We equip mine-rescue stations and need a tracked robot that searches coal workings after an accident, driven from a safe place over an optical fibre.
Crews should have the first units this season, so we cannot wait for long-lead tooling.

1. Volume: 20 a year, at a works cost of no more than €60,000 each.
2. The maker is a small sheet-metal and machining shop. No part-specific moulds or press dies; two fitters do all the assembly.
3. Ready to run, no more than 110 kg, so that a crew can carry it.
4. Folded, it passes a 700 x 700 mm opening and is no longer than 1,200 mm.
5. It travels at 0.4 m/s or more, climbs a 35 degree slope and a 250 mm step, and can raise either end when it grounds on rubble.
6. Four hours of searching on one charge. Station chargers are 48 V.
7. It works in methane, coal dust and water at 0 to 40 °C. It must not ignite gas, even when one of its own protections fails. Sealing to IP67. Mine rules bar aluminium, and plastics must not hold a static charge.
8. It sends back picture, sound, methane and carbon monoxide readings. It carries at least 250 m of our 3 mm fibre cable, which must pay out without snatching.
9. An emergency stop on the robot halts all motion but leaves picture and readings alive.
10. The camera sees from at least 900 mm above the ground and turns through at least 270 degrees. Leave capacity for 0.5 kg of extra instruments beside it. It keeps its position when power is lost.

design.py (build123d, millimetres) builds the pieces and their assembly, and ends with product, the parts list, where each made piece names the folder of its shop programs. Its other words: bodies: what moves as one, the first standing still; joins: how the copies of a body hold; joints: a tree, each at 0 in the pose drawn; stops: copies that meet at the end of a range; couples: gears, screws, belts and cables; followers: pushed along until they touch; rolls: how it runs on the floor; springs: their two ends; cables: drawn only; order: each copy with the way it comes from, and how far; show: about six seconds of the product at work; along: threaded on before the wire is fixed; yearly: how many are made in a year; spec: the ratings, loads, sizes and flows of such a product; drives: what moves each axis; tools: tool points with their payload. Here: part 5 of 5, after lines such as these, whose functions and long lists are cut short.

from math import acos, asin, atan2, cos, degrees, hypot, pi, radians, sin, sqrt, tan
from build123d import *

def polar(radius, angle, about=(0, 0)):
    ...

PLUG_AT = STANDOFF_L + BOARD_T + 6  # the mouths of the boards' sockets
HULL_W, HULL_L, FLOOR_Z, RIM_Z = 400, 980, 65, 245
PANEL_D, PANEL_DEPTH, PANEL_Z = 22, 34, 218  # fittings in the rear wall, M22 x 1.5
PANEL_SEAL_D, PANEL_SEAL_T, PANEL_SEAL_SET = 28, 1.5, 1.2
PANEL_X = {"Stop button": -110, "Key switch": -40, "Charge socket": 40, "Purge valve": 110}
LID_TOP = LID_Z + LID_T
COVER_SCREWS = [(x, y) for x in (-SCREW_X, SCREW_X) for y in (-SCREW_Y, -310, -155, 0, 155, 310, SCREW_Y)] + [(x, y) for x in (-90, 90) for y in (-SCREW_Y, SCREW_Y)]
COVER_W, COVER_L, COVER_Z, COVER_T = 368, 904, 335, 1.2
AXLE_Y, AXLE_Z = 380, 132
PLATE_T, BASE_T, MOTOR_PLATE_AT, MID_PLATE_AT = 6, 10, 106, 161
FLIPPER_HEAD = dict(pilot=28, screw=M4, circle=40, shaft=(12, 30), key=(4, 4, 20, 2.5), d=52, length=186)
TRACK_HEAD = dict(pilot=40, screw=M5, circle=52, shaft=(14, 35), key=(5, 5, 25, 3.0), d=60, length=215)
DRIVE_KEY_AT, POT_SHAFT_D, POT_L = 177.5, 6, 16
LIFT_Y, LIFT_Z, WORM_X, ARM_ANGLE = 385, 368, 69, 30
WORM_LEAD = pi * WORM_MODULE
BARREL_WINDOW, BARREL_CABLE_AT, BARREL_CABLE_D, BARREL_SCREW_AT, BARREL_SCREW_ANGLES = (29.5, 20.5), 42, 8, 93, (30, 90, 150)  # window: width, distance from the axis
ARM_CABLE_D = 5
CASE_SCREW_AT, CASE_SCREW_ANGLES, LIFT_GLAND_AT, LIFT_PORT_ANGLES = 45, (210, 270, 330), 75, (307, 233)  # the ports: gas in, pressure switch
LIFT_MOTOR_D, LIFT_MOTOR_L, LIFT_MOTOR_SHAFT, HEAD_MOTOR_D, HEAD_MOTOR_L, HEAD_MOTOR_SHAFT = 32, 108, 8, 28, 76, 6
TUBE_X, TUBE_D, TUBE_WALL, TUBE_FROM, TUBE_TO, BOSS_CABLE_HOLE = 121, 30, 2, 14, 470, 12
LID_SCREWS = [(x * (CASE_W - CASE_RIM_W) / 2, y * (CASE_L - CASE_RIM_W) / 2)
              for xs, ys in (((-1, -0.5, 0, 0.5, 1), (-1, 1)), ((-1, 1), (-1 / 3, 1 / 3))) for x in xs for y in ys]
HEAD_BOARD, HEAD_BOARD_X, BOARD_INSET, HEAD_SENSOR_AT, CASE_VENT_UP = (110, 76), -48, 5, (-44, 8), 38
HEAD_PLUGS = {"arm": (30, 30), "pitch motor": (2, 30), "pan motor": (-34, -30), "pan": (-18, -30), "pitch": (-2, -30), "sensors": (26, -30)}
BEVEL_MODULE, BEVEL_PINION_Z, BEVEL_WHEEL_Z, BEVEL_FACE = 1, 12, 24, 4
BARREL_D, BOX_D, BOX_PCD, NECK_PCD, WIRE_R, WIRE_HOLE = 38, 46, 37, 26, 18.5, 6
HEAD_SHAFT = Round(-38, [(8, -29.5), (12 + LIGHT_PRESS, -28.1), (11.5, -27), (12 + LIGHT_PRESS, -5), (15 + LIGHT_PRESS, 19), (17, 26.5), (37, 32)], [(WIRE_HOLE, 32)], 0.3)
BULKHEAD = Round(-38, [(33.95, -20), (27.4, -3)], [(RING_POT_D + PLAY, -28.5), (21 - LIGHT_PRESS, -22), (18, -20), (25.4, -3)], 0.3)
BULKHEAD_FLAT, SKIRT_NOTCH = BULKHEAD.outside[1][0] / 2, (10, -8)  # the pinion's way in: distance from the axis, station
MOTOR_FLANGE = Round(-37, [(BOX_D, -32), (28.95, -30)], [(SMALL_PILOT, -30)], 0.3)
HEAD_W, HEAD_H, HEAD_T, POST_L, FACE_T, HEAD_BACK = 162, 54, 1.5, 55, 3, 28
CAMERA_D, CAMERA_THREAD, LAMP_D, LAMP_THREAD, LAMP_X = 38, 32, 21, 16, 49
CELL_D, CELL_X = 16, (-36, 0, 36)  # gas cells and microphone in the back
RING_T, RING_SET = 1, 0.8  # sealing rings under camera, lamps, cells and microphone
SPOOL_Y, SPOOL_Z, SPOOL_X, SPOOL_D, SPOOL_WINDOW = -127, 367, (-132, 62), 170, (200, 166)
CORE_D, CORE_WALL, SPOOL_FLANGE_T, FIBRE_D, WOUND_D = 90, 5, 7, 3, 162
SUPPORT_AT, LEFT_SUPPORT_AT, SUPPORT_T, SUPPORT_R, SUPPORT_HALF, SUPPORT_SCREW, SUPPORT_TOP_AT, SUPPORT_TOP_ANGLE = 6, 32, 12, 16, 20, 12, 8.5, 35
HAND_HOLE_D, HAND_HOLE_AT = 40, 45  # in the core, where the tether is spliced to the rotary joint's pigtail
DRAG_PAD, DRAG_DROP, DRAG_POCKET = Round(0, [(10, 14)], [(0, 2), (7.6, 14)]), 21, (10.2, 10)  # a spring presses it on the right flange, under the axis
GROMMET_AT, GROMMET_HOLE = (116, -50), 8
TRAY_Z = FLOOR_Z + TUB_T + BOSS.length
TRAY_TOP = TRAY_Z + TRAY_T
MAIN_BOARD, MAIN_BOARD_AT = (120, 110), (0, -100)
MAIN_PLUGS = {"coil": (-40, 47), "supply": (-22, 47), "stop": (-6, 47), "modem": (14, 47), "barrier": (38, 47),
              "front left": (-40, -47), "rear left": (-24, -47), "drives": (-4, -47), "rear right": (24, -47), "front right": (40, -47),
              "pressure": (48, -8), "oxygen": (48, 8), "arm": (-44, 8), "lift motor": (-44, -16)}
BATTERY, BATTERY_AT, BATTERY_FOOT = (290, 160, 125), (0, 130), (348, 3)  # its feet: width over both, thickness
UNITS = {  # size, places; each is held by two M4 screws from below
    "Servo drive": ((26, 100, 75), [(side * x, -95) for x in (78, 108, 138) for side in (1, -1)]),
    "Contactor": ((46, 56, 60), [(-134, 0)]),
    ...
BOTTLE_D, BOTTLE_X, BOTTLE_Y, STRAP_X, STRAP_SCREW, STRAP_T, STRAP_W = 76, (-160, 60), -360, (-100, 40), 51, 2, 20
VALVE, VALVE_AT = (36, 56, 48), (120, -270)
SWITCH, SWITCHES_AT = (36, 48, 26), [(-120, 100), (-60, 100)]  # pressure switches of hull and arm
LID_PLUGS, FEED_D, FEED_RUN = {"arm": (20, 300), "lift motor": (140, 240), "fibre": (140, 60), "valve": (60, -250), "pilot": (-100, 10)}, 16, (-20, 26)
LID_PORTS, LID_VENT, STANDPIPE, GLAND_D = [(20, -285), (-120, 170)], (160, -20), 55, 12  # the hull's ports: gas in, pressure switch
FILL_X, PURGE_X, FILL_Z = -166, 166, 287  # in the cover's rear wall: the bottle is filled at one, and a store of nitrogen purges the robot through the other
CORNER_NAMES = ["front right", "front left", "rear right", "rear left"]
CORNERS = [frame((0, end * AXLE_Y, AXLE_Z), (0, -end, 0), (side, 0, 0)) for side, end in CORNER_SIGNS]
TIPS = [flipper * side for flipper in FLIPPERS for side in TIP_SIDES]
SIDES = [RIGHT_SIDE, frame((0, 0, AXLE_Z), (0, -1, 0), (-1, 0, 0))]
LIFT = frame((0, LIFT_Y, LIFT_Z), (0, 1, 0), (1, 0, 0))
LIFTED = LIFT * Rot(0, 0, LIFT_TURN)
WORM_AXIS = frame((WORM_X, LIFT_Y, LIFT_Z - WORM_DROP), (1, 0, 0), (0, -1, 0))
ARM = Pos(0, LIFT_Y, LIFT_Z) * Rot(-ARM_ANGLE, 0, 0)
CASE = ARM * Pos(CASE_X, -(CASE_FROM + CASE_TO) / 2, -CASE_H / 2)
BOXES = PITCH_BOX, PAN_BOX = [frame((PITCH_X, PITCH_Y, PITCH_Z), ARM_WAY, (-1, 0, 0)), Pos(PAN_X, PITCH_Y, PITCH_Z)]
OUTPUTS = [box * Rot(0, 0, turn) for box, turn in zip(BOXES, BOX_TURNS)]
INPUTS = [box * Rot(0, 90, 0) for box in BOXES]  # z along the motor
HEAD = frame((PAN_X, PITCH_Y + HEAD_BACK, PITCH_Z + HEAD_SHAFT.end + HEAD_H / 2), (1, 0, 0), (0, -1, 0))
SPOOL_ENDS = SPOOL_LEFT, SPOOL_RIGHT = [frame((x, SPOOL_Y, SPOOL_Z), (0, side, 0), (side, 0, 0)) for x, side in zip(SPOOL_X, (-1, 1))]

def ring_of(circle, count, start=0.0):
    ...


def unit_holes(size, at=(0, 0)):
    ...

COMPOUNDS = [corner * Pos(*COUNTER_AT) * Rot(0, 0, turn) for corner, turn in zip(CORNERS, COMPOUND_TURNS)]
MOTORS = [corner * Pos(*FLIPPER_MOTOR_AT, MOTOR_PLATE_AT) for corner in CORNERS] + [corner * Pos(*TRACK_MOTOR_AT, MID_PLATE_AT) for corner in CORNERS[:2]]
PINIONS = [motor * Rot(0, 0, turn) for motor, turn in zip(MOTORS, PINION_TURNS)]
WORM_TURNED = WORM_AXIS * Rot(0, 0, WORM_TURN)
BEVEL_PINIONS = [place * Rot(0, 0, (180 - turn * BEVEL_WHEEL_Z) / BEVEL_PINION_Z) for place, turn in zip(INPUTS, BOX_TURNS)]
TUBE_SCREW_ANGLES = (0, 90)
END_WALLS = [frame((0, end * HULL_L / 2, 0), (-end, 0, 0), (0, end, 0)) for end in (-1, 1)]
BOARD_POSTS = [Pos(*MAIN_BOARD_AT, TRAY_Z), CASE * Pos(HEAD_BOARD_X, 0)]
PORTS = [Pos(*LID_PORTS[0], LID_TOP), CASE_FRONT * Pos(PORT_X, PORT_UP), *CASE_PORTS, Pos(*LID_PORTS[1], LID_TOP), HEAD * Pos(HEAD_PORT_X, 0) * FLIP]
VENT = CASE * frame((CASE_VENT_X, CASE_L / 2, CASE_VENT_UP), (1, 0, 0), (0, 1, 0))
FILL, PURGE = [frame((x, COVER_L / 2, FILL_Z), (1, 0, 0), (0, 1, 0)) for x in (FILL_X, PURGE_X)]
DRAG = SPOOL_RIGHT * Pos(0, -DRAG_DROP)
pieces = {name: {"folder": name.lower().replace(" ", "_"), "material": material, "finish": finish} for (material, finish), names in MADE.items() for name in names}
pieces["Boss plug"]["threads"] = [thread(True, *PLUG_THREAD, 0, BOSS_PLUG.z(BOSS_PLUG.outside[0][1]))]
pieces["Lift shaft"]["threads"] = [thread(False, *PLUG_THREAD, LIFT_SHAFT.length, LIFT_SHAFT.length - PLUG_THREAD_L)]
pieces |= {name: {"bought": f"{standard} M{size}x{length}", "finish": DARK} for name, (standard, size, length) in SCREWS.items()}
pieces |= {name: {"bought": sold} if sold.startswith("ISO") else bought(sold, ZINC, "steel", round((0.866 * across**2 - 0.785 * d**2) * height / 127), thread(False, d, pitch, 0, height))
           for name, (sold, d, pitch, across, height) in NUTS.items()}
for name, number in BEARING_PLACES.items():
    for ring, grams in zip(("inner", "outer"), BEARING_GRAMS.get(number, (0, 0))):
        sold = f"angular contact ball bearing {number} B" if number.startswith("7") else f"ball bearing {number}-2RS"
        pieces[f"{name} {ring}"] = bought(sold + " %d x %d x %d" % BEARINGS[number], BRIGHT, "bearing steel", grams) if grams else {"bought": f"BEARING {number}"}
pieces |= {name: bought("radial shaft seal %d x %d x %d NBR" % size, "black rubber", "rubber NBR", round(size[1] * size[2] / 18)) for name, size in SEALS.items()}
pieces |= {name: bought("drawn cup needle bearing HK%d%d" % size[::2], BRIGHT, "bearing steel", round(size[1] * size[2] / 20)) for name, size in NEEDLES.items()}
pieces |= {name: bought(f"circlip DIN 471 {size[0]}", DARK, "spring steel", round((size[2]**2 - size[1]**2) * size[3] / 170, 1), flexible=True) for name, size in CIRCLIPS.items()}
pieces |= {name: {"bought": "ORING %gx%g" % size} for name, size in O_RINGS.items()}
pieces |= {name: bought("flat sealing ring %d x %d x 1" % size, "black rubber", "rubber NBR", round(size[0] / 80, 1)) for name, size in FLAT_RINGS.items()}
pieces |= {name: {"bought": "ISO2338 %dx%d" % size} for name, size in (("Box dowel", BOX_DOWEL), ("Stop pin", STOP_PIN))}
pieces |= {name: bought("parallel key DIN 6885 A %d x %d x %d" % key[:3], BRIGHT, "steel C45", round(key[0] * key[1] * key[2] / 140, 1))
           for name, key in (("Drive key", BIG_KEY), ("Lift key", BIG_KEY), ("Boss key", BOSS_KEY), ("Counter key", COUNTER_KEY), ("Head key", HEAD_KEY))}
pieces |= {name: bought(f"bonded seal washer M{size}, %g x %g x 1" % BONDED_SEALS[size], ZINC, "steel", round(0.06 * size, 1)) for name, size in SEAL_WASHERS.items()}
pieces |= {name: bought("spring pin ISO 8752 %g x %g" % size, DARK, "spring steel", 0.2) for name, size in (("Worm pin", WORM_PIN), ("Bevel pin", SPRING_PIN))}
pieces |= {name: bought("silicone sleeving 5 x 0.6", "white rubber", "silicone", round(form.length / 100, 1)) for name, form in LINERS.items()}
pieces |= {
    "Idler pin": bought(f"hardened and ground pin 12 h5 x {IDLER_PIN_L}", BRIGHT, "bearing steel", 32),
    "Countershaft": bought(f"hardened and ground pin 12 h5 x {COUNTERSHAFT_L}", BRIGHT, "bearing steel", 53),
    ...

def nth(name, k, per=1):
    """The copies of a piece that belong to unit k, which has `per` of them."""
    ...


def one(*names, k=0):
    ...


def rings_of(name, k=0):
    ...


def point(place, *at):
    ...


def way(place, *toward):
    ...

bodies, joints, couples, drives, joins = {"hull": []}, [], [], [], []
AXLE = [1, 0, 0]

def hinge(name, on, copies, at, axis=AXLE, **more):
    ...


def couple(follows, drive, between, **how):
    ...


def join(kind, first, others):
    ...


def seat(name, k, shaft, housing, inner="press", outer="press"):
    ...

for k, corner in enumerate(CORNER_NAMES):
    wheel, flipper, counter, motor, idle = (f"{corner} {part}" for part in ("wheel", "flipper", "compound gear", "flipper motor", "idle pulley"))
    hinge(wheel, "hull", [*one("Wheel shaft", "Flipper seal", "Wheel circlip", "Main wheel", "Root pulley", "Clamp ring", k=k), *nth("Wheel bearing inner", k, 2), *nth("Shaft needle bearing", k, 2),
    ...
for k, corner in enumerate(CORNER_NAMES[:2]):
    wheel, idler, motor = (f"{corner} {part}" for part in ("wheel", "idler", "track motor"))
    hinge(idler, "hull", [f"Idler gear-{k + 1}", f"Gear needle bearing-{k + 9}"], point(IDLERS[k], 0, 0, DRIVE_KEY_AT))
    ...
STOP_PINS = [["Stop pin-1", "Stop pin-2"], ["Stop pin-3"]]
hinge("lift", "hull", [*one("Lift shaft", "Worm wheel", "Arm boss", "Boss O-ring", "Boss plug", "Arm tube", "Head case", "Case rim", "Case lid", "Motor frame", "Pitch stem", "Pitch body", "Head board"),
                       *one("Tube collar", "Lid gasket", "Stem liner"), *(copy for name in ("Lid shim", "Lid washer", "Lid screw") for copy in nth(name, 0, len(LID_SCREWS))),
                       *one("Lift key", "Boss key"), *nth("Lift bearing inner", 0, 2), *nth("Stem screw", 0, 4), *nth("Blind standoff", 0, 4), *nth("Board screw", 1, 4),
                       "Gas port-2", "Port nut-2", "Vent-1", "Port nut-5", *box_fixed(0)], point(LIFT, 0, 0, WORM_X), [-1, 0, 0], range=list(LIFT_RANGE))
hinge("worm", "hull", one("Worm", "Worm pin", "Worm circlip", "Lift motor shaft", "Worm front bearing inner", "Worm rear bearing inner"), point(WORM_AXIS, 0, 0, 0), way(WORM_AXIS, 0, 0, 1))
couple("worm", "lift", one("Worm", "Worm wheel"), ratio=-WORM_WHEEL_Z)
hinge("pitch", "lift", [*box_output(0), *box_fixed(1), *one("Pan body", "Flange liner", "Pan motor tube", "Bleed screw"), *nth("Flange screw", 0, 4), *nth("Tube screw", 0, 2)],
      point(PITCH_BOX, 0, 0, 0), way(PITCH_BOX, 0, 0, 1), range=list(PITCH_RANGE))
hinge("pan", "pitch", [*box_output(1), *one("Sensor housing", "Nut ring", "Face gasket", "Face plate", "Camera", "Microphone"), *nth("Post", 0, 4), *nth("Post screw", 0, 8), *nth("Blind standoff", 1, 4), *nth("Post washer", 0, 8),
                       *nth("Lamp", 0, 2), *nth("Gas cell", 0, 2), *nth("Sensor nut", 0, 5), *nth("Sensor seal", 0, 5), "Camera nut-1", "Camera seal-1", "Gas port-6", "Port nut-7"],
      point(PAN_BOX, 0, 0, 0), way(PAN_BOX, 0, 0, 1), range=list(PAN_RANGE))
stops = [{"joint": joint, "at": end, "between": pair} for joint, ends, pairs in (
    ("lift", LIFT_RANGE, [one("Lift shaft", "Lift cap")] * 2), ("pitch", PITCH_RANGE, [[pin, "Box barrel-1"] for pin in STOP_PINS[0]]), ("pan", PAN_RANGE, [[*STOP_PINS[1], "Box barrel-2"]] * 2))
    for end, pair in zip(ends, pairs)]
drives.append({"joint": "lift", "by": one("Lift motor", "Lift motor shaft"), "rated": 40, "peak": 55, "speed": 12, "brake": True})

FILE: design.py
for k, (axis, on, body) in enumerate((("pitch", "lift", "Pitch body-1"), ("pan", "pitch", "Pan body-1"))):
    hinge(f"{axis} motor", on, one("Head motor shaft", "Bevel pinion", "Bevel pin", k=k), point(INPUTS[k], 0, 0, MOTOR_FLANGE.start), way(INPUTS[k], 0, 0, 1))
    couple(f"{axis} motor", axis, one("Bevel pinion", "Bevel wheel", k=k), ratio=-BEVEL_WHEEL_Z / BEVEL_PINION_Z)
    # 1.4 N m x 2 x 0.9; without current the gearhead's friction holds the head
    drives.append({"joint": axis, "by": one("Head motor", "Head motor shaft", k=k), "rated": 2.5, "peak": 3.2, "speed": 60, "brake": False})
    seat("Box front bearing", k, *one("Head shaft", "Box barrel", k=k))
    seat("Box rear bearing", k, *one("Head shaft", "Bulkhead", k=k))
    join("press", f"Box barrel-{k + 1}", one("Box seal", k=k))
    join("press", f"Bevel pin-{k + 1}", one("Bevel pinion", k=k))
    join("press", f"Head shaft-{k + 1}", one("Shaft liner", k=k) + STOP_PINS[k])
    join("glue", f"Box barrel-{k + 1}", [body])  # retaining compound, which also seals
    join("press", f"Box dowel-{k + 1}", [body])
seat("Lift bearing", 0, "Lift shaft-1", "Lift barrel-1")
seat("Lift bearing", 1, "Lift shaft-1", "Lift cap-1")
seat("Worm rear bearing", 0, "Worm-1", "Worm housing-1", inner="glue")  # a retaining compound that can be parted, against creep
seat("Worm front bearing", 0, "Worm-1", "Worm housing-1")
join("press", "Worm pin-1", one("Lift motor shaft"))
join("press", "Pitch stem-1", one("Stem liner"))
join("press", "Motor flange-2", one("Flange liner"))
join("glue", "Lift barrel-1", one("Barrel plug"))  # retaining compound, which also seals
join("press", "Lift barrel-1", one("Cable bush"))
join("press", "Lift cap-1", one("Lift seal"))
join("press", "Tray-1", nth("Standoff", 0, 4))
join("press", "Head case-1", nth("Blind standoff", 0, 4))
join("press", "Sensor housing-1", nth("Blind standoff", 1, 4))

# Spool
hinge("spool", "hull", [*one("Spool core", "Fibre winding", "Rotary joint rotor", "Rotor screw", "Crank pivot", "Spool pivot"), *nth("Spool flange", 0, 2), *nth("Spool bearing inner", 0, 3)],
      point(SPOOL_RIGHT, 0, 0, SUPPORT_AT), holds_by=["Drag pad-1", "Spool flange-2"])
bodies["drag pad"] = one("Drag pad")
joints.append({"name": "drag pad", "type": "slide", "on": "hull", "moves": "drag pad", "at": point(DRAG, 0, 0, SUPPORT_AT), "axis": AXLE, "range": [0, SUPPORT_AT + DRAG_POCKET[1] - DRAG_PAD.length]})
followers = [{"joint": "drag pad", "between": ["Drag pad-1", "Spool flange-2"], "toward": -1}]
springs = [{"copy": "Drag spring-1", "from": ["drag pad", point(DRAG, 0, 0, DRAG_PAD.inside[0][1])], "to": ["hull", point(DRAG, 0, 0, SUPPORT_AT + DRAG_POCKET[1])]}]
PIVOTS = one("Crank pivot", "Spool pivot")
for k, end in enumerate((0, 1, 1)):
    seat("Spool bearing", k, PIVOTS[end], f"Spool support-{end + 1}", outer="glue")  # retaining compound in a reamed seat
join("glue", "Spool core-1", nth("Spool flange", 0, 2))  # solvent cement
join("press", "Spool flange-1", PIVOTS[:1])
join("press", "Spool flange-2", PIVOTS[1:])

# TIG seams; those of hull, lift and arm are gas-tight
join("weld", "Hull tub-1", [*nth("Hull side", 0, 2), "Hull rim-1", "Button guard-1", *nth("Hull boss", 0, 16)])
for k in range(2):
    join("weld", f"Hull side-{k + 1}", ["Hull rim-1", *nth("Threaded block", k, 4)])
join("weld", "Hull rim-1", nth("Rim boss", 0, len(COVER_SCREWS)))
join("weld", "Cover-1", one("Cover flange", "Lift channel", "Cover beam"))
join("weld", "Cover beam-1", one("Lift channel"))
join("weld", "Worm housing-1", one("Lift foot", "Lift barrel"))
join("weld", "Arm tube-1", one("Arm boss", "Head case"))
join("weld", "Head case-1", one("Case rim", "Tube collar"))
join("clamp", "Gas bottle-1", nth("Bottle strap", 0, 2))
join("snap", "Grommet-1", one("Cover"))


def put(copies, *moves, **more):
    """A step of the assembly; its moves lead from the piece's place outward."""
    step = {"put": [copies] if isinstance(copies, str) else copies, **more}
    if len(moves) == 1:
        travel = hypot(*moves[0])
        return step | {"from": [v / travel for v in moves[0]], "travel": round(travel, 1)}
    return step | ({"path": list(moves)} if moves else {})


def group(name, *steps):
    return {"group": name, "steps": list(steps)}


def along(place, travel):
    return way(place, 0, 0, travel)


def around(name, place, angles, travel=12):
    return [put(copy, way(place, *polar(travel, angle), 0)) for copy, angle in zip(nth(name, 0, len(angles)), angles)]


UP, DOWN, LIFT_OUT = [0, 0, 60], [0, 0, -30], [0, 0, 260]


def hull_steps():
    yield put("Hull tub-1")
    yield put(nth("Hull boss", 1, 8), LIFT_OUT)
    for k, side in enumerate(SIDES):
        yield put(f"Hull side-{k + 1}", along(side, 40))
        yield put(nth("Threaded block", k, 4), along(side, 30))
    yield group("rim", put("Hull rim-1"), put(nth("Rim boss", 0, len(COVER_SCREWS)), DOWN))
    yield put("@rim", UP)
    for k, wall in enumerate(END_WALLS):
        yield put(nth("Hull boss", k, 4), along(wall, 20))
    yield put("Button guard-1", along(END_WALLS[1], 20))
    yield put(nth("Panel seal", 0, 4), along(END_WALLS[1], 40))
    yield put(one(*PANEL_X), along(END_WALLS[1], 70))
    yield put(nth("Panel nut", 0, 4), along(END_WALLS[1], -60), LIFT_OUT)
    for k, wall in enumerate(END_WALLS):
        yield put(nth("Carrying handle", k, 2), along(wall, 40))
        yield put(nth("Handle screw", k, 4), along(wall, 40))


def motor_steps(k, motor, screws, *gearing):
    """A gearmotor onto its plate, and then its gearing. The pinion comes last, already pressed into its bearing, so that no press works against the gearhead."""
    out, which = along(MOTORS[k], 60), k % 4
    return [put(one(motor, f"{motor} shaft", k=which), along(MOTORS[k], -45)), put(nth(screws, which, 4), out), *(put(copies, out) for copies in gearing), put(f"Pinion screw-{k + 1}", way(PINIONS[k], 0, 20, 0))]


def shaft_steps(k):
    c, name, front = CORNERS[k], CORNER_NAMES[k], k < 2
    out, inward = (lambda travel: along(c, travel)), (lambda travel: (along(c, -travel), LIFT_OUT))
    yield put(f"Base plate-{k + 1}", *inward(25)) if front else put(f"Rear base plate-{k - 1}", out(-25), way(c, 20, 0, 0), LIFT_OUT)
    inner, outer = nth("Shaft needle bearing", k, 2)
    yield group(f"{name} shaft", put(f"Wheel shaft-{k + 1}"), put(inner, out(-30)), put(outer, out(35)), put(f"Flipper seal-{k + 1}", out(15)))
    # On the bench press: the shaft goes into the outer bearing, whose inner ring stands on a tube; the inner bearing follows, pushed by both rings
    yield group(f"{name} housing", put(f"Bearing housing-{k + 1}"), put(rings_of("Wheel bearing", 2 * k + 1), out(40)), put(f"Wheel seal-{k + 1}", out(20)), put(f"@{name} shaft", out(90)),
                put(rings_of("Wheel bearing", 2 * k), out(-50)), put(f"Housing O-ring-{k + 1}", out(-50)))
    yield put(f"@{name} housing", out(60))
    yield put(nth("Housing washer", k, 6), out(110))
    yield put(nth("Housing screw", k, 6), out(110))
    if front:
        yield put(f"Drive key-{k + 1}", way(c, 10, 0, 0), *inward(40))
    yield put(f"Drive gear-{k + 1}" if front else f"Shaft spacer-{k - 1}", *inward(35))
    yield put(f"Wheel circlip-{k + 1}", *inward(15))
    yield put(nth("Short spacer", k, 2)[:1], *inward(45))
    yield put(nth("Short spacer", k, 2)[1:] + [f"Short spacer-{k + 9}"] * front, *inward(45))
    if front:
        yield group(f"{name} idler", put(f"Idler gear-{k + 1}"), put(f"Gear needle bearing-{k + 9}", out(-25)))
        yield group(f"{name} pinion", put(f"Track pinion-{k + 1}"), put(rings_of("Pinion bearing", k + 4), out(20)))
        yield group(f"{name} track drive", put(f"Drive plate-{k + 1}"), put(f"Idler pin-{k + 1}", out(20)), *motor_steps(k + 4, "Track motor", "Track motor screw", f"@{name} idler", f"@{name} pinion"))
        yield put(f"@{name} track drive", *inward(35))
        yield put(f"Far bolt-{k + 1}", out(-45), way(c, 50, 0, 0), LIFT_OUT)
    else:
        yield put(f"Bridge plate-{k - 1}", *inward(15))
    yield put(f"Flipper shaft-{k + 1}", out(190))
    yield put(nth("Thrust washer", k, 2)[0], *inward(60))
    yield put(f"Flipper gear-{k + 1}", *inward(60))
    yield put(f"Flipper circlip-{k + 1}", *inward(35))
    yield put(f"Coupling-{k + 1}", *inward(35))


def flipper_motor_steps(k):
    """Motor, first stage and potentiometer are built and run on the bench, and go in as one."""
    name, out = CORNER_NAMES[k], lambda travel: along(CORNERS[k], travel)
    inner, outer = nth("Gear needle bearing", k, 2)
    yield group(f"{name} compound", put(f"Counter pinion-{k + 1}"), put(f"Counter key-{k + 1}", way(COMPOUNDS[k], 10, 0, 0)), put(f"Counter wheel-{k + 1}", out(-20)),
                put(inner, out(-35)), put(outer, out(20)))
    yield group(f"{name} outrigger", put(f"Outrigger-{k + 1}"), put(rings_of("Pinion bearing", k), out(-20)), put(f"Pinion-{k + 1}", out(-20)))
    yield group(f"{name} flipper drive", put(f"Motor plate-{k + 1}"), put(f"Countershaft-{k + 1}", out(20)),
                *motor_steps(k, "Flipper motor", "Gearhead screw", f"@{name} compound", nth("Short spacer", k + 5, 2), f"@{name} outrigger"), put(nth("Outrigger bolt", k, 2), out(-200)),
                put(nth("Long spacer", k, 2), out(60)), put(one("Potentiometer", "Potentiometer shaft", k=k), out(-30)))
    yield put(f"@{name} flipper drive", out(-24), LIFT_OUT)
    yield put(nth("Pillar bolt", k, 2), out(-95), LIFT_OUT)


def tray_steps():
    units = [copy for name, (size, places) in UNITS.items() for copy in nth(name, 0, len(places))]
    yield group("tray", put("Tray-1"), put(nth("Standoff", 0, 4), DOWN), put("Control board-1", UP), put(nth("Board screw", 0, 4), UP), put(units, [0, 0, 150]),
                put(nth("Unit screw", 0, 2 * len(units)), DOWN))
    yield put("@tray", LIFT_OUT)
    yield put("Battery-1", LIFT_OUT)
    yield put(nth("Tray screw", 0, 4) + nth("Battery screw", 0, 4), LIFT_OUT)


def track_steps(k):
    out = along(SIDES[k], 130)
    baffles, sleeves = nth("Track baffle", k, 2)[::1 - 2 * k], [nth("Baffle sleeve", 2 * k + i, 4) for i in (0, 1)][::1 - 2 * k]
    yield group(f"track {k}", put([f"Main wheel-{k + 1}", f"Main wheel-{k + 3}"]), put(f"Main track-{k + 1}", out))
    for copies in (f"Rubber baffle-{k + 1}", baffles[0], sleeves[0], f"Track runner-{k + 1}", sleeves[1], f"@track {k}", baffles[1], nth("Baffle bush", k, 4), nth("Baffle bolt", k, 4)):
        yield put(copies, out)
    # The draw bolt, at 0.8 N m, gives the track 400 N in each run; then the rear housing's screws are tightened through the wheel
    for copies in (f"Draw washer-{k + 1}", f"Draw bolt-{k + 1}"):
        yield put(copies, along(END_WALLS[1], 70))


def flipper_steps(k):
    name, out = CORNER_NAMES[k], along(CORNERS[k], 70)
    for copies in (f"Root pulley-{k + 1}", nth("Wheel sleeve", k, 6), f"Clamp ring-{k + 1}", nth("Wheel screw", k, 6), nth("Thrust washer", k, 2)[1], f"Flipper arm-{k + 1}"):
        yield put(copies, out)
    for i in (1, 0):
        tip, side = 2 * k + i, along(TIPS[2 * k + i], 30)
        yield group(f"{name} tip {i}", put(f"Tip pulley-{tip + 1}"), put(f"Tip O-ring-{tip + 1}", side), put(rings_of("Tip bearing", tip), side), put(f"Tip hub-{tip + 1}", side))
        yield put(f"@{name} tip {i}", side)
        if i:
            yield put(f"Flipper belt-{k + 1}", out)
    yield put(f"Tip bolt-{k + 1}", out)
    yield put(f"Tip nut-{k + 1}", along(CORNERS[k], -30))
    yield put(f"Arm hub-{k + 1}", out)
    yield group(f"{name} idle", put(f"Idle pulley-{k + 1}"), put(f"Hub O-ring-{k + 1}", out), put(rings_of("Hub bearing", k), out))
    for copies in (f"@{name} idle", f"Hub cap-{k + 1}", nth("Hub screw", k, 6) + one("End screw", k=k)):
        yield put(copies, out)


def box_steps(k, body, output):
    """A bevel box, from its body on; `output` is its shaft with what that carries."""
    box, out, back = BOXES[k], along(BOXES[k], 80), along(BOXES[k], -70)
    yield put(body)
    yield put(rings_of("Box front bearing", k), out)
    yield put(f"Box seal-{k + 1}", out)
    yield put(output, out)
    yield put(f"Bevel wheel-{k + 1}", back)
    for copies in (f"@bulkhead {k}", f"Box circlip-{k + 1}", one("Ring potentiometer", "Ring potentiometer rotor", k=k), f"Shaft liner-{k + 1}", f"@box cap {k}"):
        yield put(copies, back)
    yield put(one("Bulkhead screw", "Box cap screw", k=k), way(box, 0, 8, 0))
    yield put(f"@head motor {k}", along(INPUTS[k], -40))

def head_steps():
    ahead, behind = along(HEAD, 70), along(HEAD, -30)
    for k, body in enumerate(one("Pitch body", "Pan body")):
        inward = along(INPUTS[k], 35)
        yield group(f"head shaft {k}", put(f"Head shaft-{k + 1}"), put(f"Head key-{k + 1}", way(OUTPUTS[k], 10, 0, 0)), put(STOP_PINS[k], along(BOXES[k], 15)))
        yield group(f"cross {k}", put(body), put(f"Box barrel-{k + 1}", along(BOXES[k], -80)), put(f"Box dowel-{k + 1}", way(BOXES[k], 0, 12, 0)),
                    *[put("@head shaft 0", along(PITCH_BOX, -30)), put(nth("Neck screw", 0, 4), along(PITCH_BOX, -80))] * k)
        yield group(f"box cap {k}", put(f"Box cap-{k + 1}"), put(f"Box O-ring-{k + 1}", along(BOXES[k], 15)))
        yield group(f"bulkhead {k}", put(f"Bulkhead-{k + 1}"), put(rings_of("Box rear bearing", k), along(BOXES[k], -30)))
        yield group(f"head motor {k}", put(f"Motor flange-{k + 1}"), *[put("Flange liner-1", inward)] * k, put(one("Head motor", "Head motor shaft", k=k), along(INPUTS[k], -35)),
                    put(nth("Head motor screw", k, 2), inward), put(f"Bevel pinion-{k + 1}", inward), put(f"Bevel pin-{k + 1}", way(BEVEL_PINIONS[k], 30, 0, 0)))
    yield group("face", put("Face plate-1"), put(["Camera seal-1", *nth("Sensor seal", 0, 5)[3:]], ahead), put(["Camera-1", *nth("Lamp", 0, 2)], ahead), put(["Camera nut-1", *nth("Sensor nut", 0, 5)[3:]], along(HEAD, -40)))
    yield group("sensor head", put("Sensor housing-1"), put(nth("Blind standoff", 1, 4), way(HEAD, 0, -20, 0), ahead), put("Nut ring-1", ahead), put("@head shaft 1", DOWN), put(nth("Neck screw", 1, 4), along(PAN_BOX, -80)), put(nth("Sensor seal", 0, 3), behind),
                put(nth("Gas cell", 0, 2) + ["Microphone-1", "Gas port-6"], behind), put(nth("Sensor nut", 0, 3) + ["Port nut-7"], ahead), put(nth("Post", 0, 4), ahead), put(nth("Post washer", 0, 4), behind),
                put(nth("Post screw", 0, 4), behind), put("Face gasket-1", ahead), put("@face", ahead), put(nth("Post washer", 1, 4), ahead), put(nth("Post screw", 1, 4), ahead))
    yield group("pan box", *box_steps(1, "@cross 1", "@sensor head"), put(nth("Flange screw", 0, 4), along(INPUTS[1], -100)), put("Pan motor tube-1", along(INPUTS[1], -100)),
                *around("Tube screw", INPUTS[1], TUBE_SCREW_ANGLES), put("Bleed screw-1", along(INPUTS[1], -15)))
    yield group("head", *box_steps(0, "@cross 0", "@pan box"), put("Pitch stem-1", along(INPUTS[0], -90)))


def arm_steps():
    forward, above = (lambda travel: along(INPUTS[0], travel)), along(CASE, 70)
    lid = lambda name: nth(name, 0, len(LID_SCREWS))
    yield group("arm", put("Head case-1"), put("Arm tube-1", forward(-30)), put("Arm boss-1", forward(-30)), put("Tube collar-1", forward(20), above), put("Case rim-1", above),
                put(nth("Blind standoff", 0, 4), along(CASE, -20)), put("Vent-1", forward(-25)), put("Port nut-5", forward(25), above),
                put("Gas port-2", forward(20)), put("Port nut-2", forward(-20), way(CASE, -20, 0, 0), above), put("Motor frame-1", forward(-20), above), put("@head", forward(70)),
                *[put(copy, forward(-48), way(INPUTS[0], 0.6 * x, 0, 0), above) for copy, (x, _) in zip(nth("Stem screw", 0, 4), ring_of(BOX_PCD, 4, 45))],
                put("Stem liner-1", forward(-45), way(INPUTS[0], -25, 0, 0), above), put("Head board-1", above), put(nth("Board screw", 1, 4), above), put("Lid gasket-1", above), put(lid("Lid shim"), above),
                put("Case lid-1", above), put(lid("Lid washer"), above), put(lid("Lid screw"), above))


def lift_steps():
    right, forward = along(LIFT, 90), (lambda travel: along(WORM_AXIS, travel))
    yield group("lift shaft", put("Lift shaft-1"), put("Lift key-1", way(LIFTED, 20, 0, 0)), put("Worm wheel-1", along(LIFT, -40)))
    yield group("lift cap", put("Lift cap-1"), put(rings_of("Lift bearing", 1), along(LIFT, -20)), put("Cap O-ring-1", along(LIFT, -20)))
    yield group("worm", put("Motor cup-1"), put(one("Lift motor", "Lift motor shaft"), forward(40)), put(nth("Lift motor screw", 0, 4), forward(-45)), put("Worm shim-1", forward(-10)),
                put("@worm shaft", forward(-30)), put("Worm pin-1", way(WORM_TURNED, 30, 0, 0)))
    yield group("lift", put("Worm housing-1"), put("Lift foot-1", UP), put("Lift barrel-1", UP), put(rings_of("Worm rear bearing"), forward(110)), put(rings_of("Lift bearing"), right),
                put("Cable bush-1", DOWN), put("@lift shaft", right), put("@lift cap", right), *around("Cap screw", LIFT, BARREL_SCREW_ANGLES),
                put("Boss key-1", way(LIFTED, 5, 0, 0), right), put("Lift seal-1", right),
                put("@worm", forward(100), lead=WORM_LEAD, at=point(WORM_AXIS, 0, 0, 0)), put(nth("Cup screw", 0, 4), forward(120)), put("Case O-ring-1", forward(130)),
                put("Lift motor case-1", forward(140)), *around("Motor case screw", WORM_AXIS, CASE_SCREW_ANGLES), put("Gland-1", DOWN), put("Gas port-3", along(PORTS[2], 20)), put("Gas port-4", along(PORTS[3], 20)))


def cover_steps():
    left, right, under = along(SPOOL_LEFT, 40), along(SPOOL_RIGHT, 40), [0, 0, -100]
    yield group("left support", put("Spool support-1"), put(rings_of("Spool bearing"), right))
    yield group("right support", put("Spool support-2"), put(rings_of("Spool bearing", 1), left), put(rings_of("Spool bearing", 2), right),
                put("Support set screw-1", way(SPOOL_RIGHT, *polar(20, SUPPORT_TOP_ANGLE), 0)), put("Drag spring-1", left), put("Drag pad-1", left))
    yield group("spool", put("Spool core-1"), put("Spool flange-1", left), put("Spool flange-2", right), put("Crank pivot-1", left), put("Spool pivot-1", right),
                put("@left support", left), put("@right support", right), put("Drag screw-1", way(SPOOL_LEFT, *polar(40, SUPPORT_TOP_ANGLE), 0)),
                put(one("Rotary joint", "Rotary joint rotor"), right), put("Rotor screw-1", [0, 0, 90]), put("Fibre winding-1", in_place="wound"),
                put("Joint bracket-1", right), put("Port nut-3", right))
    yield group("cover", put("Cover-1"), put("Lift channel-1", [0, -20, 0], under), put("Cover beam-1", under), put("Cover flange-1", DOWN), put("Grommet-1", UP),
                put(one("Fill coupling", "Purge coupling"), along(FILL, 30)), put(nth("Gland nut", 0, 2), along(FILL, -25), under), put("@lift", [0, 0, 90]), put("Lift bezel-1", UP), put(nth("Foot screw", 0, 6), UP),
                put("@spool", [0, 0, 90]), put(nth("Support screw", 0, 4), under), put(nth("Bracket screw", 0, 2), UP), put(nth("Small nut", 0, 12)[4:], under),
                # The arm's cable is drawn through while both ends of the lift's axis are open
                put("@arm", along(LIFT, 65), [0, 0, 200]), put("Boss O-ring-1", right), put("Boss plug-1", right), put("Barrel plug-1", along(LIFT, -20)))
    yield group("lid", put("Sealing plate-1"), put(nth("Feed-through", 0, 5) + ["Gas port-1", "Gas port-5", "Breather-1"], UP),
                put(nth("Feed-through nut", 0, 5) + ["Port nut-1", "Port nut-4", "Port nut-6"], DOWN), put(["Gas bottle-1", "Gas valve-1", *nth("Pressure switch", 0, 2)], UP),
                put(nth("Bottle strap", 0, 2), [0, 0, 100]), put(nth("Plate washer", 0, 10), DOWN), put(nth("Strap screw", 0, 4) + nth("Valve screw", 0, 6), DOWN), put(nth("Small nut", 0, 4), UP))
    # Plate and cover are plugged to the feed-throughs before each is lowered; every lead there has a loop of slack
    yield put("Hull gasket-1", UP)
    yield put("@lid", UP)
    yield put("@cover", [0, 0, 120])
    yield put(nth("Cover screw", 0, len(COVER_SCREWS)), [0, 0, 100])


LOWER_FIRST = (1, 0, 2, 3)  # of each pair of motors the lower one goes in first
order = [*hull_steps(), *(step for k in LOWER_FIRST for step in shaft_steps(k)), *(step for k in LOWER_FIRST for step in flipper_motor_steps(k)), *tray_steps(),
         *(step for k in range(2) for step in track_steps(k)), *(step for k in range(4) for step in flipper_steps(k)), *head_steps(), *arm_steps(),
         group("worm shaft", put("Worm-1"), put(rings_of("Worm front bearing"), along(WORM_AXIS, 40)), put("Worm circlip-1", along(WORM_AXIS, 40))),
         *lift_steps(), *cover_steps()]


def lead(d, finish, *legs):
    """A cable along straight runs with round bends; each leg is a body, a place, and corners counted in that place."""
    marks = [(body, Vector(point(place, *at))) for body, place, *corners in legs for at in corners]
    runs = [b - a for (_, a), (_, b) in zip(marks, marks[1:])]
    through = [(*marks[0], runs[0])]
    for (body, at), come, go in zip(marks[1:], runs, runs[1:]):
        back = min(4 * d * tan(radians(come.get_angle(go) / 2)) + 0.5, come.length * (0.95 if come is runs[0] else 0.48), go.length * (0.95 if go is runs[-1] else 0.48))
        through += [(body, at - come.normalized() * back, come), (body, at + go.normalized() * back, go)]
    through.append((*marks[-1], runs[-1]))
    return {"d": d, "finish": finish, "through": [[body, [round(v, 2) for v in at], [round(v, 3) for v in run.normalized()]] for body, at, run in through]}


def inboard(*corners):
    return ("hull", Pos(), *corners)


BOXED = {name: (size, places, TRAY_TOP) for name, (size, places) in UNITS.items()}
BOXED |= {"Battery": (BATTERY, [BATTERY_AT], TRAY_Z), "Gas valve": (VALVE, [VALVE_AT], LID_TOP), "Pressure switch": (SWITCH, SWITCHES_AT, LID_TOP)}
LOOP, UNDER_PLATE, OVER_PLATE = (40, 80), 212, 292  # slack at each feed-through, to lift the plate or the cover and reach the plugs: width, length; heights


def socket(name, end, k=0, aside=0):
    size, places, floor = BOXED[name]
    x, y = unit_holes(size, places[k])[end]
    return x + aside, y, floor + size[2] + 2


def plug(name):
    return MAIN_BOARD_AT[0] + MAIN_PLUGS[name][0], MAIN_BOARD_AT[1] + MAIN_PLUGS[name][1], TRAY_Z + PLUG_AT


def over(at, z):
    return at[0], at[1], z


def arch(d, finish, start, end, z):
    return lead(d, finish, inboard(start, over(start, z), over(end, z), end))


def to_panel(d, finish, start, name, z):
    x, inside = PANEL_X[name], HULL_L / 2 + PANEL_SEAL_SET - PANEL_DEPTH
    return lead(d, finish, inboard(start, over(start, z), (x, inside - 110, z), (x, inside - 50, PANEL_Z), (x, inside, PANEL_Z)))


def slack(name, z, side, end):
    """From a feed-through's lower or upper plug round a loop that lies toward +-x and +-y."""
    x, y = LID_PLUGS[name]
    return (x, y, LID_TOP + FEED_RUN[z > LID_TOP]), (x, y, z), (x, y + end * LOOP[1], z), (x + side * LOOP[0], y + end * LOOP[1], z)


def from_plate(d, finish, name, side, end, to):
    return lead(d, finish, inboard(*slack(name, UNDER_PLATE, side, end), over(to, UNDER_PLATE), to))


def head_plug(name, up):
    return "lift", BOARD_POSTS[1], (*HEAD_PLUGS[name], PLUG_AT), (*HEAD_PLUGS[name], up)


def motor_lead(k, drive, encoder):
    """Phases and brake, or the encoder, of one of the six large motors."""
    x, y, z = point(MOTORS[k], 0, 0, -(FLIPPER_HEAD if k < 4 else TRACK_HEAD)["length"])
    out, end, z, top = (1 if x > 0 else -1), socket("Servo drive", 0, drive, 7 if encoder else -4), z - 10 * encoder, 229 - 9 * encoder
    if k > 3:
        lane = out * (100 + 10 * encoder)
        run = [(lane, y, z), (lane, y, top)] if z > AXLE_Z else [(lane, y, z), (lane + 40, -155, z), (lane + 40, -155, top)]
    else:
        lane, clear = out * (99 - 9 * encoder), y + (47 if y > 0 else -47)
        run = [(lane, y, z), (lane, y, top)] if z > AXLE_Z else [(lane, y, z), (lane, clear, z), (lane, clear, top)]
    return lead(4.5 if encoder else 9 if k > 3 else 7, SIGNAL if encoder else POWER, inboard((x, y, z), *run, over(end, top), end))


def round_wheel(start, end):
    """Down a bevel box's wall, outside the bulkhead's skirt and past its flat."""
    return [(*polar(WIRE_WAY, start + (end - start) * k / 3), -4 - 3.5 * k) for k in range(4)] + [(0, -WIRE_WAY, -19.5)]


POWER, SIGNAL, PILOT, FIBRE, HOSE = "black rubber", "grey plastic", "#7ab8e8 plastic", "#f0b822 plastic", "blue plastic"
WIRE_WAY, POT_BACK = BULKHEAD_FLAT + 1.4, (0, -8, -37)
TURN_AT = BULKHEAD.start - WIRE_WAY / 2
INTO_PITCH = [("lift", INPUTS[0], (-55, 0, -85), (-28, -WIRE_R, -85), (0, -WIRE_R, -85), (0, -WIRE_R, -31), (0, -12.5, -25), (0, -8.5, -19)), ("lift", PITCH_BOX, *round_wheel(215, 270))]
THROUGH_PITCH = [*INTO_PITCH, ("lift", PITCH_BOX, (0, -WIRE_WAY, TURN_AT), (0, 0, TURN_AT)), ("pitch", PAN_BOX, (HEAD_SHAFT.end, 0, 0), (WIRE_WAY, 0, 0))]
INTO_PAN = [*THROUGH_PITCH, ("pitch", PAN_BOX, *round_wheel(335, 270))]
GAS_Z, VALVE_SIDES, VALVE_BACK = 280, [VALVE_AT[0] + way * VALVE[0] / 2 for way in (-1, 1)], VALVE_AT[1] + VALVE[1] / 2

# Rails. Pilot loop, intrinsically safe, from the battery's flameproof case: key switch, hull's pressure switch and arm's pressure switch in series.
# While it is open, the relay in that case breaks both poles and all outside the case is dead: before the purge, which needs no current, and under
# 200 Pa, until the key is turned anew. The charge port has its own fuse and relay there, and is live only on the charger.
# 48 V, 40 A, in single cores of 6 mm2: battery, contactor, fuse block and its negative busbar. From there 2 x 2.5 mm2 behind 20 A to each track's
# servo drive (set to 17 A), 2 x 1 mm2 behind 7.5 A to each flipper's (5 A); from each drive one cable for phases and brake (2.5 or 0.75 mm2) and one
# for the encoder. 48 V, 5 A, ahead of the contactor: converter. 24 V, 5 A: converter, control board; from there the modem, the lift motor with its
# encoder, the gas valve through the safety barrier, and the arm cable (24 V and RUN, each behind a resettable fuse of 1.1 A; CAN, video) to the head board.
# RUN is 24 V through the stop button. It feeds the contactor's coil and the bridges of lift, pitch and pan, so the button cuts all nine drives and
# leaves the link; the board stops them too at 400 Pa. 3.3 V from each board: potentiometers, the lift's encoder, pressure and oxygen sensors. The
# head board drives the pitch and pan motors and feeds camera, lamps, gas cells and microphone; its leads are drawn through the shafts with crimped
# contacts, and get their plugs last.
cables = [
    to_panel(3, PILOT, socket("Battery", 1, aside=-14), "Key switch", 222), from_plate(3, PILOT, "pilot", -1, -1, socket("Battery", 0, aside=-17)),
    arch(3, PILOT, over(LID_PLUGS["pilot"], LID_TOP + FEED_RUN[1]), socket("Pressure switch", 0, 0, -8), 300),
    arch(3, PILOT, socket("Pressure switch", 0, 0, 8), socket("Pressure switch", 0, 1), 300),
    to_panel(7, POWER, socket("Battery", 1, aside=10), "Charge socket", 228),
    *[arch(5, POWER, socket("Battery", 0, aside=aside), end, 224) for aside, end in ((0, socket("Contactor", 1, aside=-12)), (10, socket("Fuse holder", 0, aside=8)))],
    arch(5, POWER, socket("Contactor", 0, aside=-12), socket("Fuse holder", 0, aside=-14), 165), arch(3, POWER, socket("Contactor", 1, aside=-4), socket("Fuse holder", 0, aside=-5), 155),
    *[arch(7.5 if drive < 2 else 5.5, POWER, socket("Fuse holder", 1, aside=7 * (k - 2.5)), socket("Servo drive", 1, drive, -4), z) for k, (drive, z) in enumerate(zip((5, 3, 1, 0, 2, 4), (180, 180, 186, 202, 194, 186)))],
    *[motor_lead(k, drive, encoder) for k, drive in enumerate((3, 2, 5, 4, 1, 0)) for encoder in (0, 1)],
    arch(3, POWER, socket("Fuse holder", 0, aside=17), socket("Converter", 1), 135), to_panel(4, SIGNAL, plug("stop"), "Stop button", 214),
    arch(4, POWER, socket("Converter", 0, aside=10), plug("supply"), 135), arch(3, SIGNAL, socket("Contactor", 1, aside=12), plug("coil"), 168),
    arch(4, SIGNAL, socket("Fibre modem", 0), plug("modem"), 138), arch(3, SIGNAL, socket("Safety barrier", 0), plug("barrier"), 172),
    arch(3, SIGNAL, socket("Pressure sensor", 0), plug("pressure"), 176), arch(3, SIGNAL, socket("Oxygen sensor", 0), plug("oxygen"), 210),
    *[arch(3, SIGNAL, plug("drives"), socket("Servo drive", 1, k, 6), 174) for k in range(2)],
    *[arch(3, SIGNAL, socket("Servo drive", 1, k, 6), socket("Servo drive", 1, k + 2, 6), 175) for k in range(4)],
    *[lead(3, SIGNAL, ("hull", corner, (0, 0, MOTOR_PLATE_AT - POT_L), (0, 0, 70)), inboard(over(point(corner, 0, 0, 70), 222), over(plug(name), 222), plug(name))) for name, corner in zip(CORNER_NAMES, CORNERS)],
    from_plate(3.5, PILOT, "valve", -1, -1, socket("Safety barrier", 1)), arch(3.5, PILOT, over(LID_PLUGS["valve"], LID_TOP + FEED_RUN[1]), socket("Gas valve", 1), 322),
    from_plate(4.5, POWER, "lift motor", -1, 1, plug("lift motor")), from_plate(ARM_CABLE_D, POWER, "arm", -1, 1, plug("arm")),
    lead(4.5, POWER, inboard(*slack("lift motor", OVER_PLATE, -1, -1), (105, 260, 264), (WORM_X, LIFT_Y - LIFT_GLAND_AT, 264)), ("hull", WORM_AXIS, (0, -LIFT_MOTOR_D / 2, LIFT_GLAND_AT))),
    lead(ARM_CABLE_D, POWER, inboard(*slack("arm", OVER_PLATE, -1, -1), (-20, 330, OVER_PLATE), (BARREL_CABLE_AT, LIFT_Y, OVER_PLATE), (BARREL_CABLE_AT, LIFT_Y, LIFT_Z + 2)),
         ("lift", ARM, (TUBE_X + 3, 3, 0), (TUBE_X + 3, -TUBE_TO + 30, 0), (TUBE_X, -TUBE_TO - 20, 8)), ("lift", BOARD_POSTS[1], *head_plug("arm", 36)[:1:-1])),
    lead(2.5, SIGNAL, head_plug("pitch motor", 24), ("lift", INPUTS[0], *[(0, 0, MOTOR_FLANGE.start - HEAD_MOTOR_L - z) for z in (14, 0)])),
    lead(1.5, SIGNAL, head_plug("pitch", 24), *INTO_PITCH, ("lift", PITCH_BOX, (0, -WIRE_WAY, TURN_AT), (9, -5, TURN_AT), (9, -5, POT_BACK[2]))),
    lead(1.5, SIGNAL, head_plug("pan", 26), *INTO_PAN, ("pitch", PAN_BOX, (0, -WIRE_WAY, TURN_AT), (9, -5, TURN_AT), (9, -5, POT_BACK[2]))),
    lead(1.5, SIGNAL, head_plug("pan motor", 28), *THROUGH_PITCH, ("pitch", PAN_BOX, *[(*polar(12, angle), 2) for angle in (315, 270, 225)]),
         ("pitch", INPUTS[1], (0, -8.5, -19), (0, -12.5, -25), (0, 1 - WIRE_R, -31), (0, 1 - WIRE_R, -108), (0, -11, -108))),
    lead(2.4, SIGNAL, head_plug("sensors", 30), *INTO_PAN, ("pitch", PAN_BOX, (0, -WIRE_WAY, TURN_AT), (0, 0, TURN_AT)), ("pan", PAN_BOX, (0, 0, HEAD_SHAFT.end), (0, -1, HEAD_SHAFT.end + 12))),
    *[lead(1.5, SIGNAL, ("pan", HEAD, (x / 5, 6, HEAD_BACK - 0.5), (x / 5, 6, 20), (x, 0, 20), (x, 0, z + way * RING_SET))) for x, z, way in ((-LAMP_X, 35.5, 1), (LAMP_X, 35.5, 1), (CELL_X[0], 12, -1), (CELL_X[2], 12, -1))],
    lead(1.5, SIGNAL, ("pan", HEAD, (0, 0, HEAD_BACK + RING_SET - 0.5), (0, 0, 12 - RING_SET))),
    # The fibre: from the winding's inner end through the hand hole to the rotary joint, from there to the modem, and the tether that trails behind
    lead(FIBRE_D, FIBRE, ("spool", SPOOL_RIGHT, (0, CORE_D / 2, -SPOOL_FLANGE_T - HAND_HOLE_AT), (0, 0, -SPOOL_FLANGE_T - HAND_HOLE_AT), (0, 0, 31.9))),
    lead(FIBRE_D, FIBRE, ("hull", SPOOL_RIGHT, (0, 0, 32), (0, 0, 72)), inboard((134, -90, SPOOL_Z), over(GROMMET_AT, SPOOL_Z - 6), over(GROMMET_AT, OVER_PLATE), *slack("fibre", OVER_PLATE, -1, 1)[::-1])),
    from_plate(FIBRE_D, FIBRE, "fibre", -1, 1, socket("Fibre modem", 1)),
    lead(FIBRE_D, FIBRE, inboard((20, SPOOL_Y, SPOOL_Z + WOUND_D / 2 + 1.5), (20, SPOOL_Y + 40, SPOOL_Z + WOUND_D / 2 + 1.5), (5, 200, 342), (0, 470, 342), (10, 560, 200), (30, 640, 1.5), (60, 900, 1.5))),
    # Gas: filling coupling to bottle, bottle to valve; purge coupling to the valve's outlet, and that to hull and arm. The purge leaves by the hull's
    # valve, the couplings of head case and sensor head, and the bleed screw; the bottle only makes up for leaks
    lead(4, HOSE, inboard((FILL_X, COVER_L / 2 - 16, FILL_Z), (FILL_X, -306, FILL_Z), (BOTTLE_X[1] + 43, -306, FILL_Z), (BOTTLE_X[1] + 43, BOTTLE_Y + 16.5, FILL_Z))),
    lead(6, HOSE, inboard((BOTTLE_X[1] + 84, BOTTLE_Y, LID_TOP + BOTTLE_D / 2), (170, BOTTLE_Y, LID_TOP + BOTTLE_D / 2), (170, LID_PORTS[0][1], 285), (VALVE_SIDES[1], LID_PORTS[0][1], 285))),
    lead(6, HOSE, inboard((PURGE_X, COVER_L / 2 - 16, FILL_Z), (PURGE_X, 330, FILL_Z), (175, 250, GAS_Z), (175, -100, GAS_Z), (VALVE_AT[0] + 9, -190, GAS_Z), (VALVE_AT[0] + 9, VALVE_BACK, GAS_Z))),
    lead(4, HOSE, inboard((VALVE_SIDES[0], LID_PORTS[0][1], 285), over(LID_PORTS[0], 285), over(LID_PORTS[0], LID_TOP + 10))),
    lead(4, HOSE, inboard((VALVE_AT[0] - 9, VALVE_BACK, GAS_Z), (VALVE_AT[0] - 9, -200, GAS_Z), (90, -160, GAS_Z), (90, 180, GAS_Z), (120, 270, GAS_Z)), ("hull", PORTS[2], (0, 0, 38), (0, 0, 10))),
    # A tube from hull and arm to their pressure switches, and from each pressure sensor to the outside air
    *[lead(4, HOSE, inboard((x, y + SWITCH[1] / 2, LID_TOP + 22), *corners), ("hull", port, (0, 0, reach), (0, 0, 10)))
      for (x, y), corners, port, reach in zip(SWITCHES_AT, ([], [(SWITCHES_AT[1][0], 300, LID_TOP + 22)]), (PORTS[4], PORTS[3]), (22, 38))],
    lead(4, HOSE, inboard((135, LID_VENT[1], TRAY_TOP + 12), over(LID_VENT, TRAY_TOP + 12), over(LID_VENT, LID_TOP - 14))),
    lead(3, HOSE, ("lift", BOARD_POSTS[1], (*HEAD_SENSOR_AT, PLUG_AT), (*HEAD_SENSOR_AT, CASE_VENT_UP)), ("lift", VENT, (0, 0, -14))),
]

product = {
    "name": "Tracked mine search robot with four flippers and a fibre tether",
    "yearly": 20,
    "pieces": pieces, "bodies": bodies, "joins": joins, "joints": joints, "stops": stops, "springs": springs, "followers": followers, "couples": couples, "drives": drives, "cables": cables, "order": order,
    "rolls": {"along": [0, -1, 0], "wheels": [[f"{corner} wheel", f"Main wheel-{k + 1}"] for k, corner in enumerate(CORNER_NAMES)]},
    "tools": [{"on": "Sensor housing-1", "at": point(HEAD, 0, HEAD_H / 2, HEAD_BACK), "payload_kg": 0.5}],
    "show": [
        {"move": {"front right flipper": -50, "front left flipper": -50, "rear right flipper": 30, "rear left flipper": 30}, "seconds": 1.2},
        {"move": {"roll": 500, "spool": -360}, "seconds": 1.6},
        {"move": {"lift": 55, "pitch": -55}, "seconds": 1.4},
        {"light": True, "move": {"pan": 80}, "seconds": 0.8},
        {"move": {"pan": -80, "pitch": -70}, "seconds": 1.2},
        {"move": {"pan": 0, "pitch": 0, "lift": 0, "front right flipper": 0, "front left flipper": 0, "rear right flipper": 0, "rear left flipper": 0}, "seconds": 1.3},
    ],
    "spec": {"grams": 110000, "volts": 48, "ip": 67, "run_hours": 4,
             "loads": [{"joint": "front right flipper", "newton_metres": 100}, {"joint": "lift", "newton_metres": 40}, {"in": "Hull tub-1", "bar": 0.02}]},
}
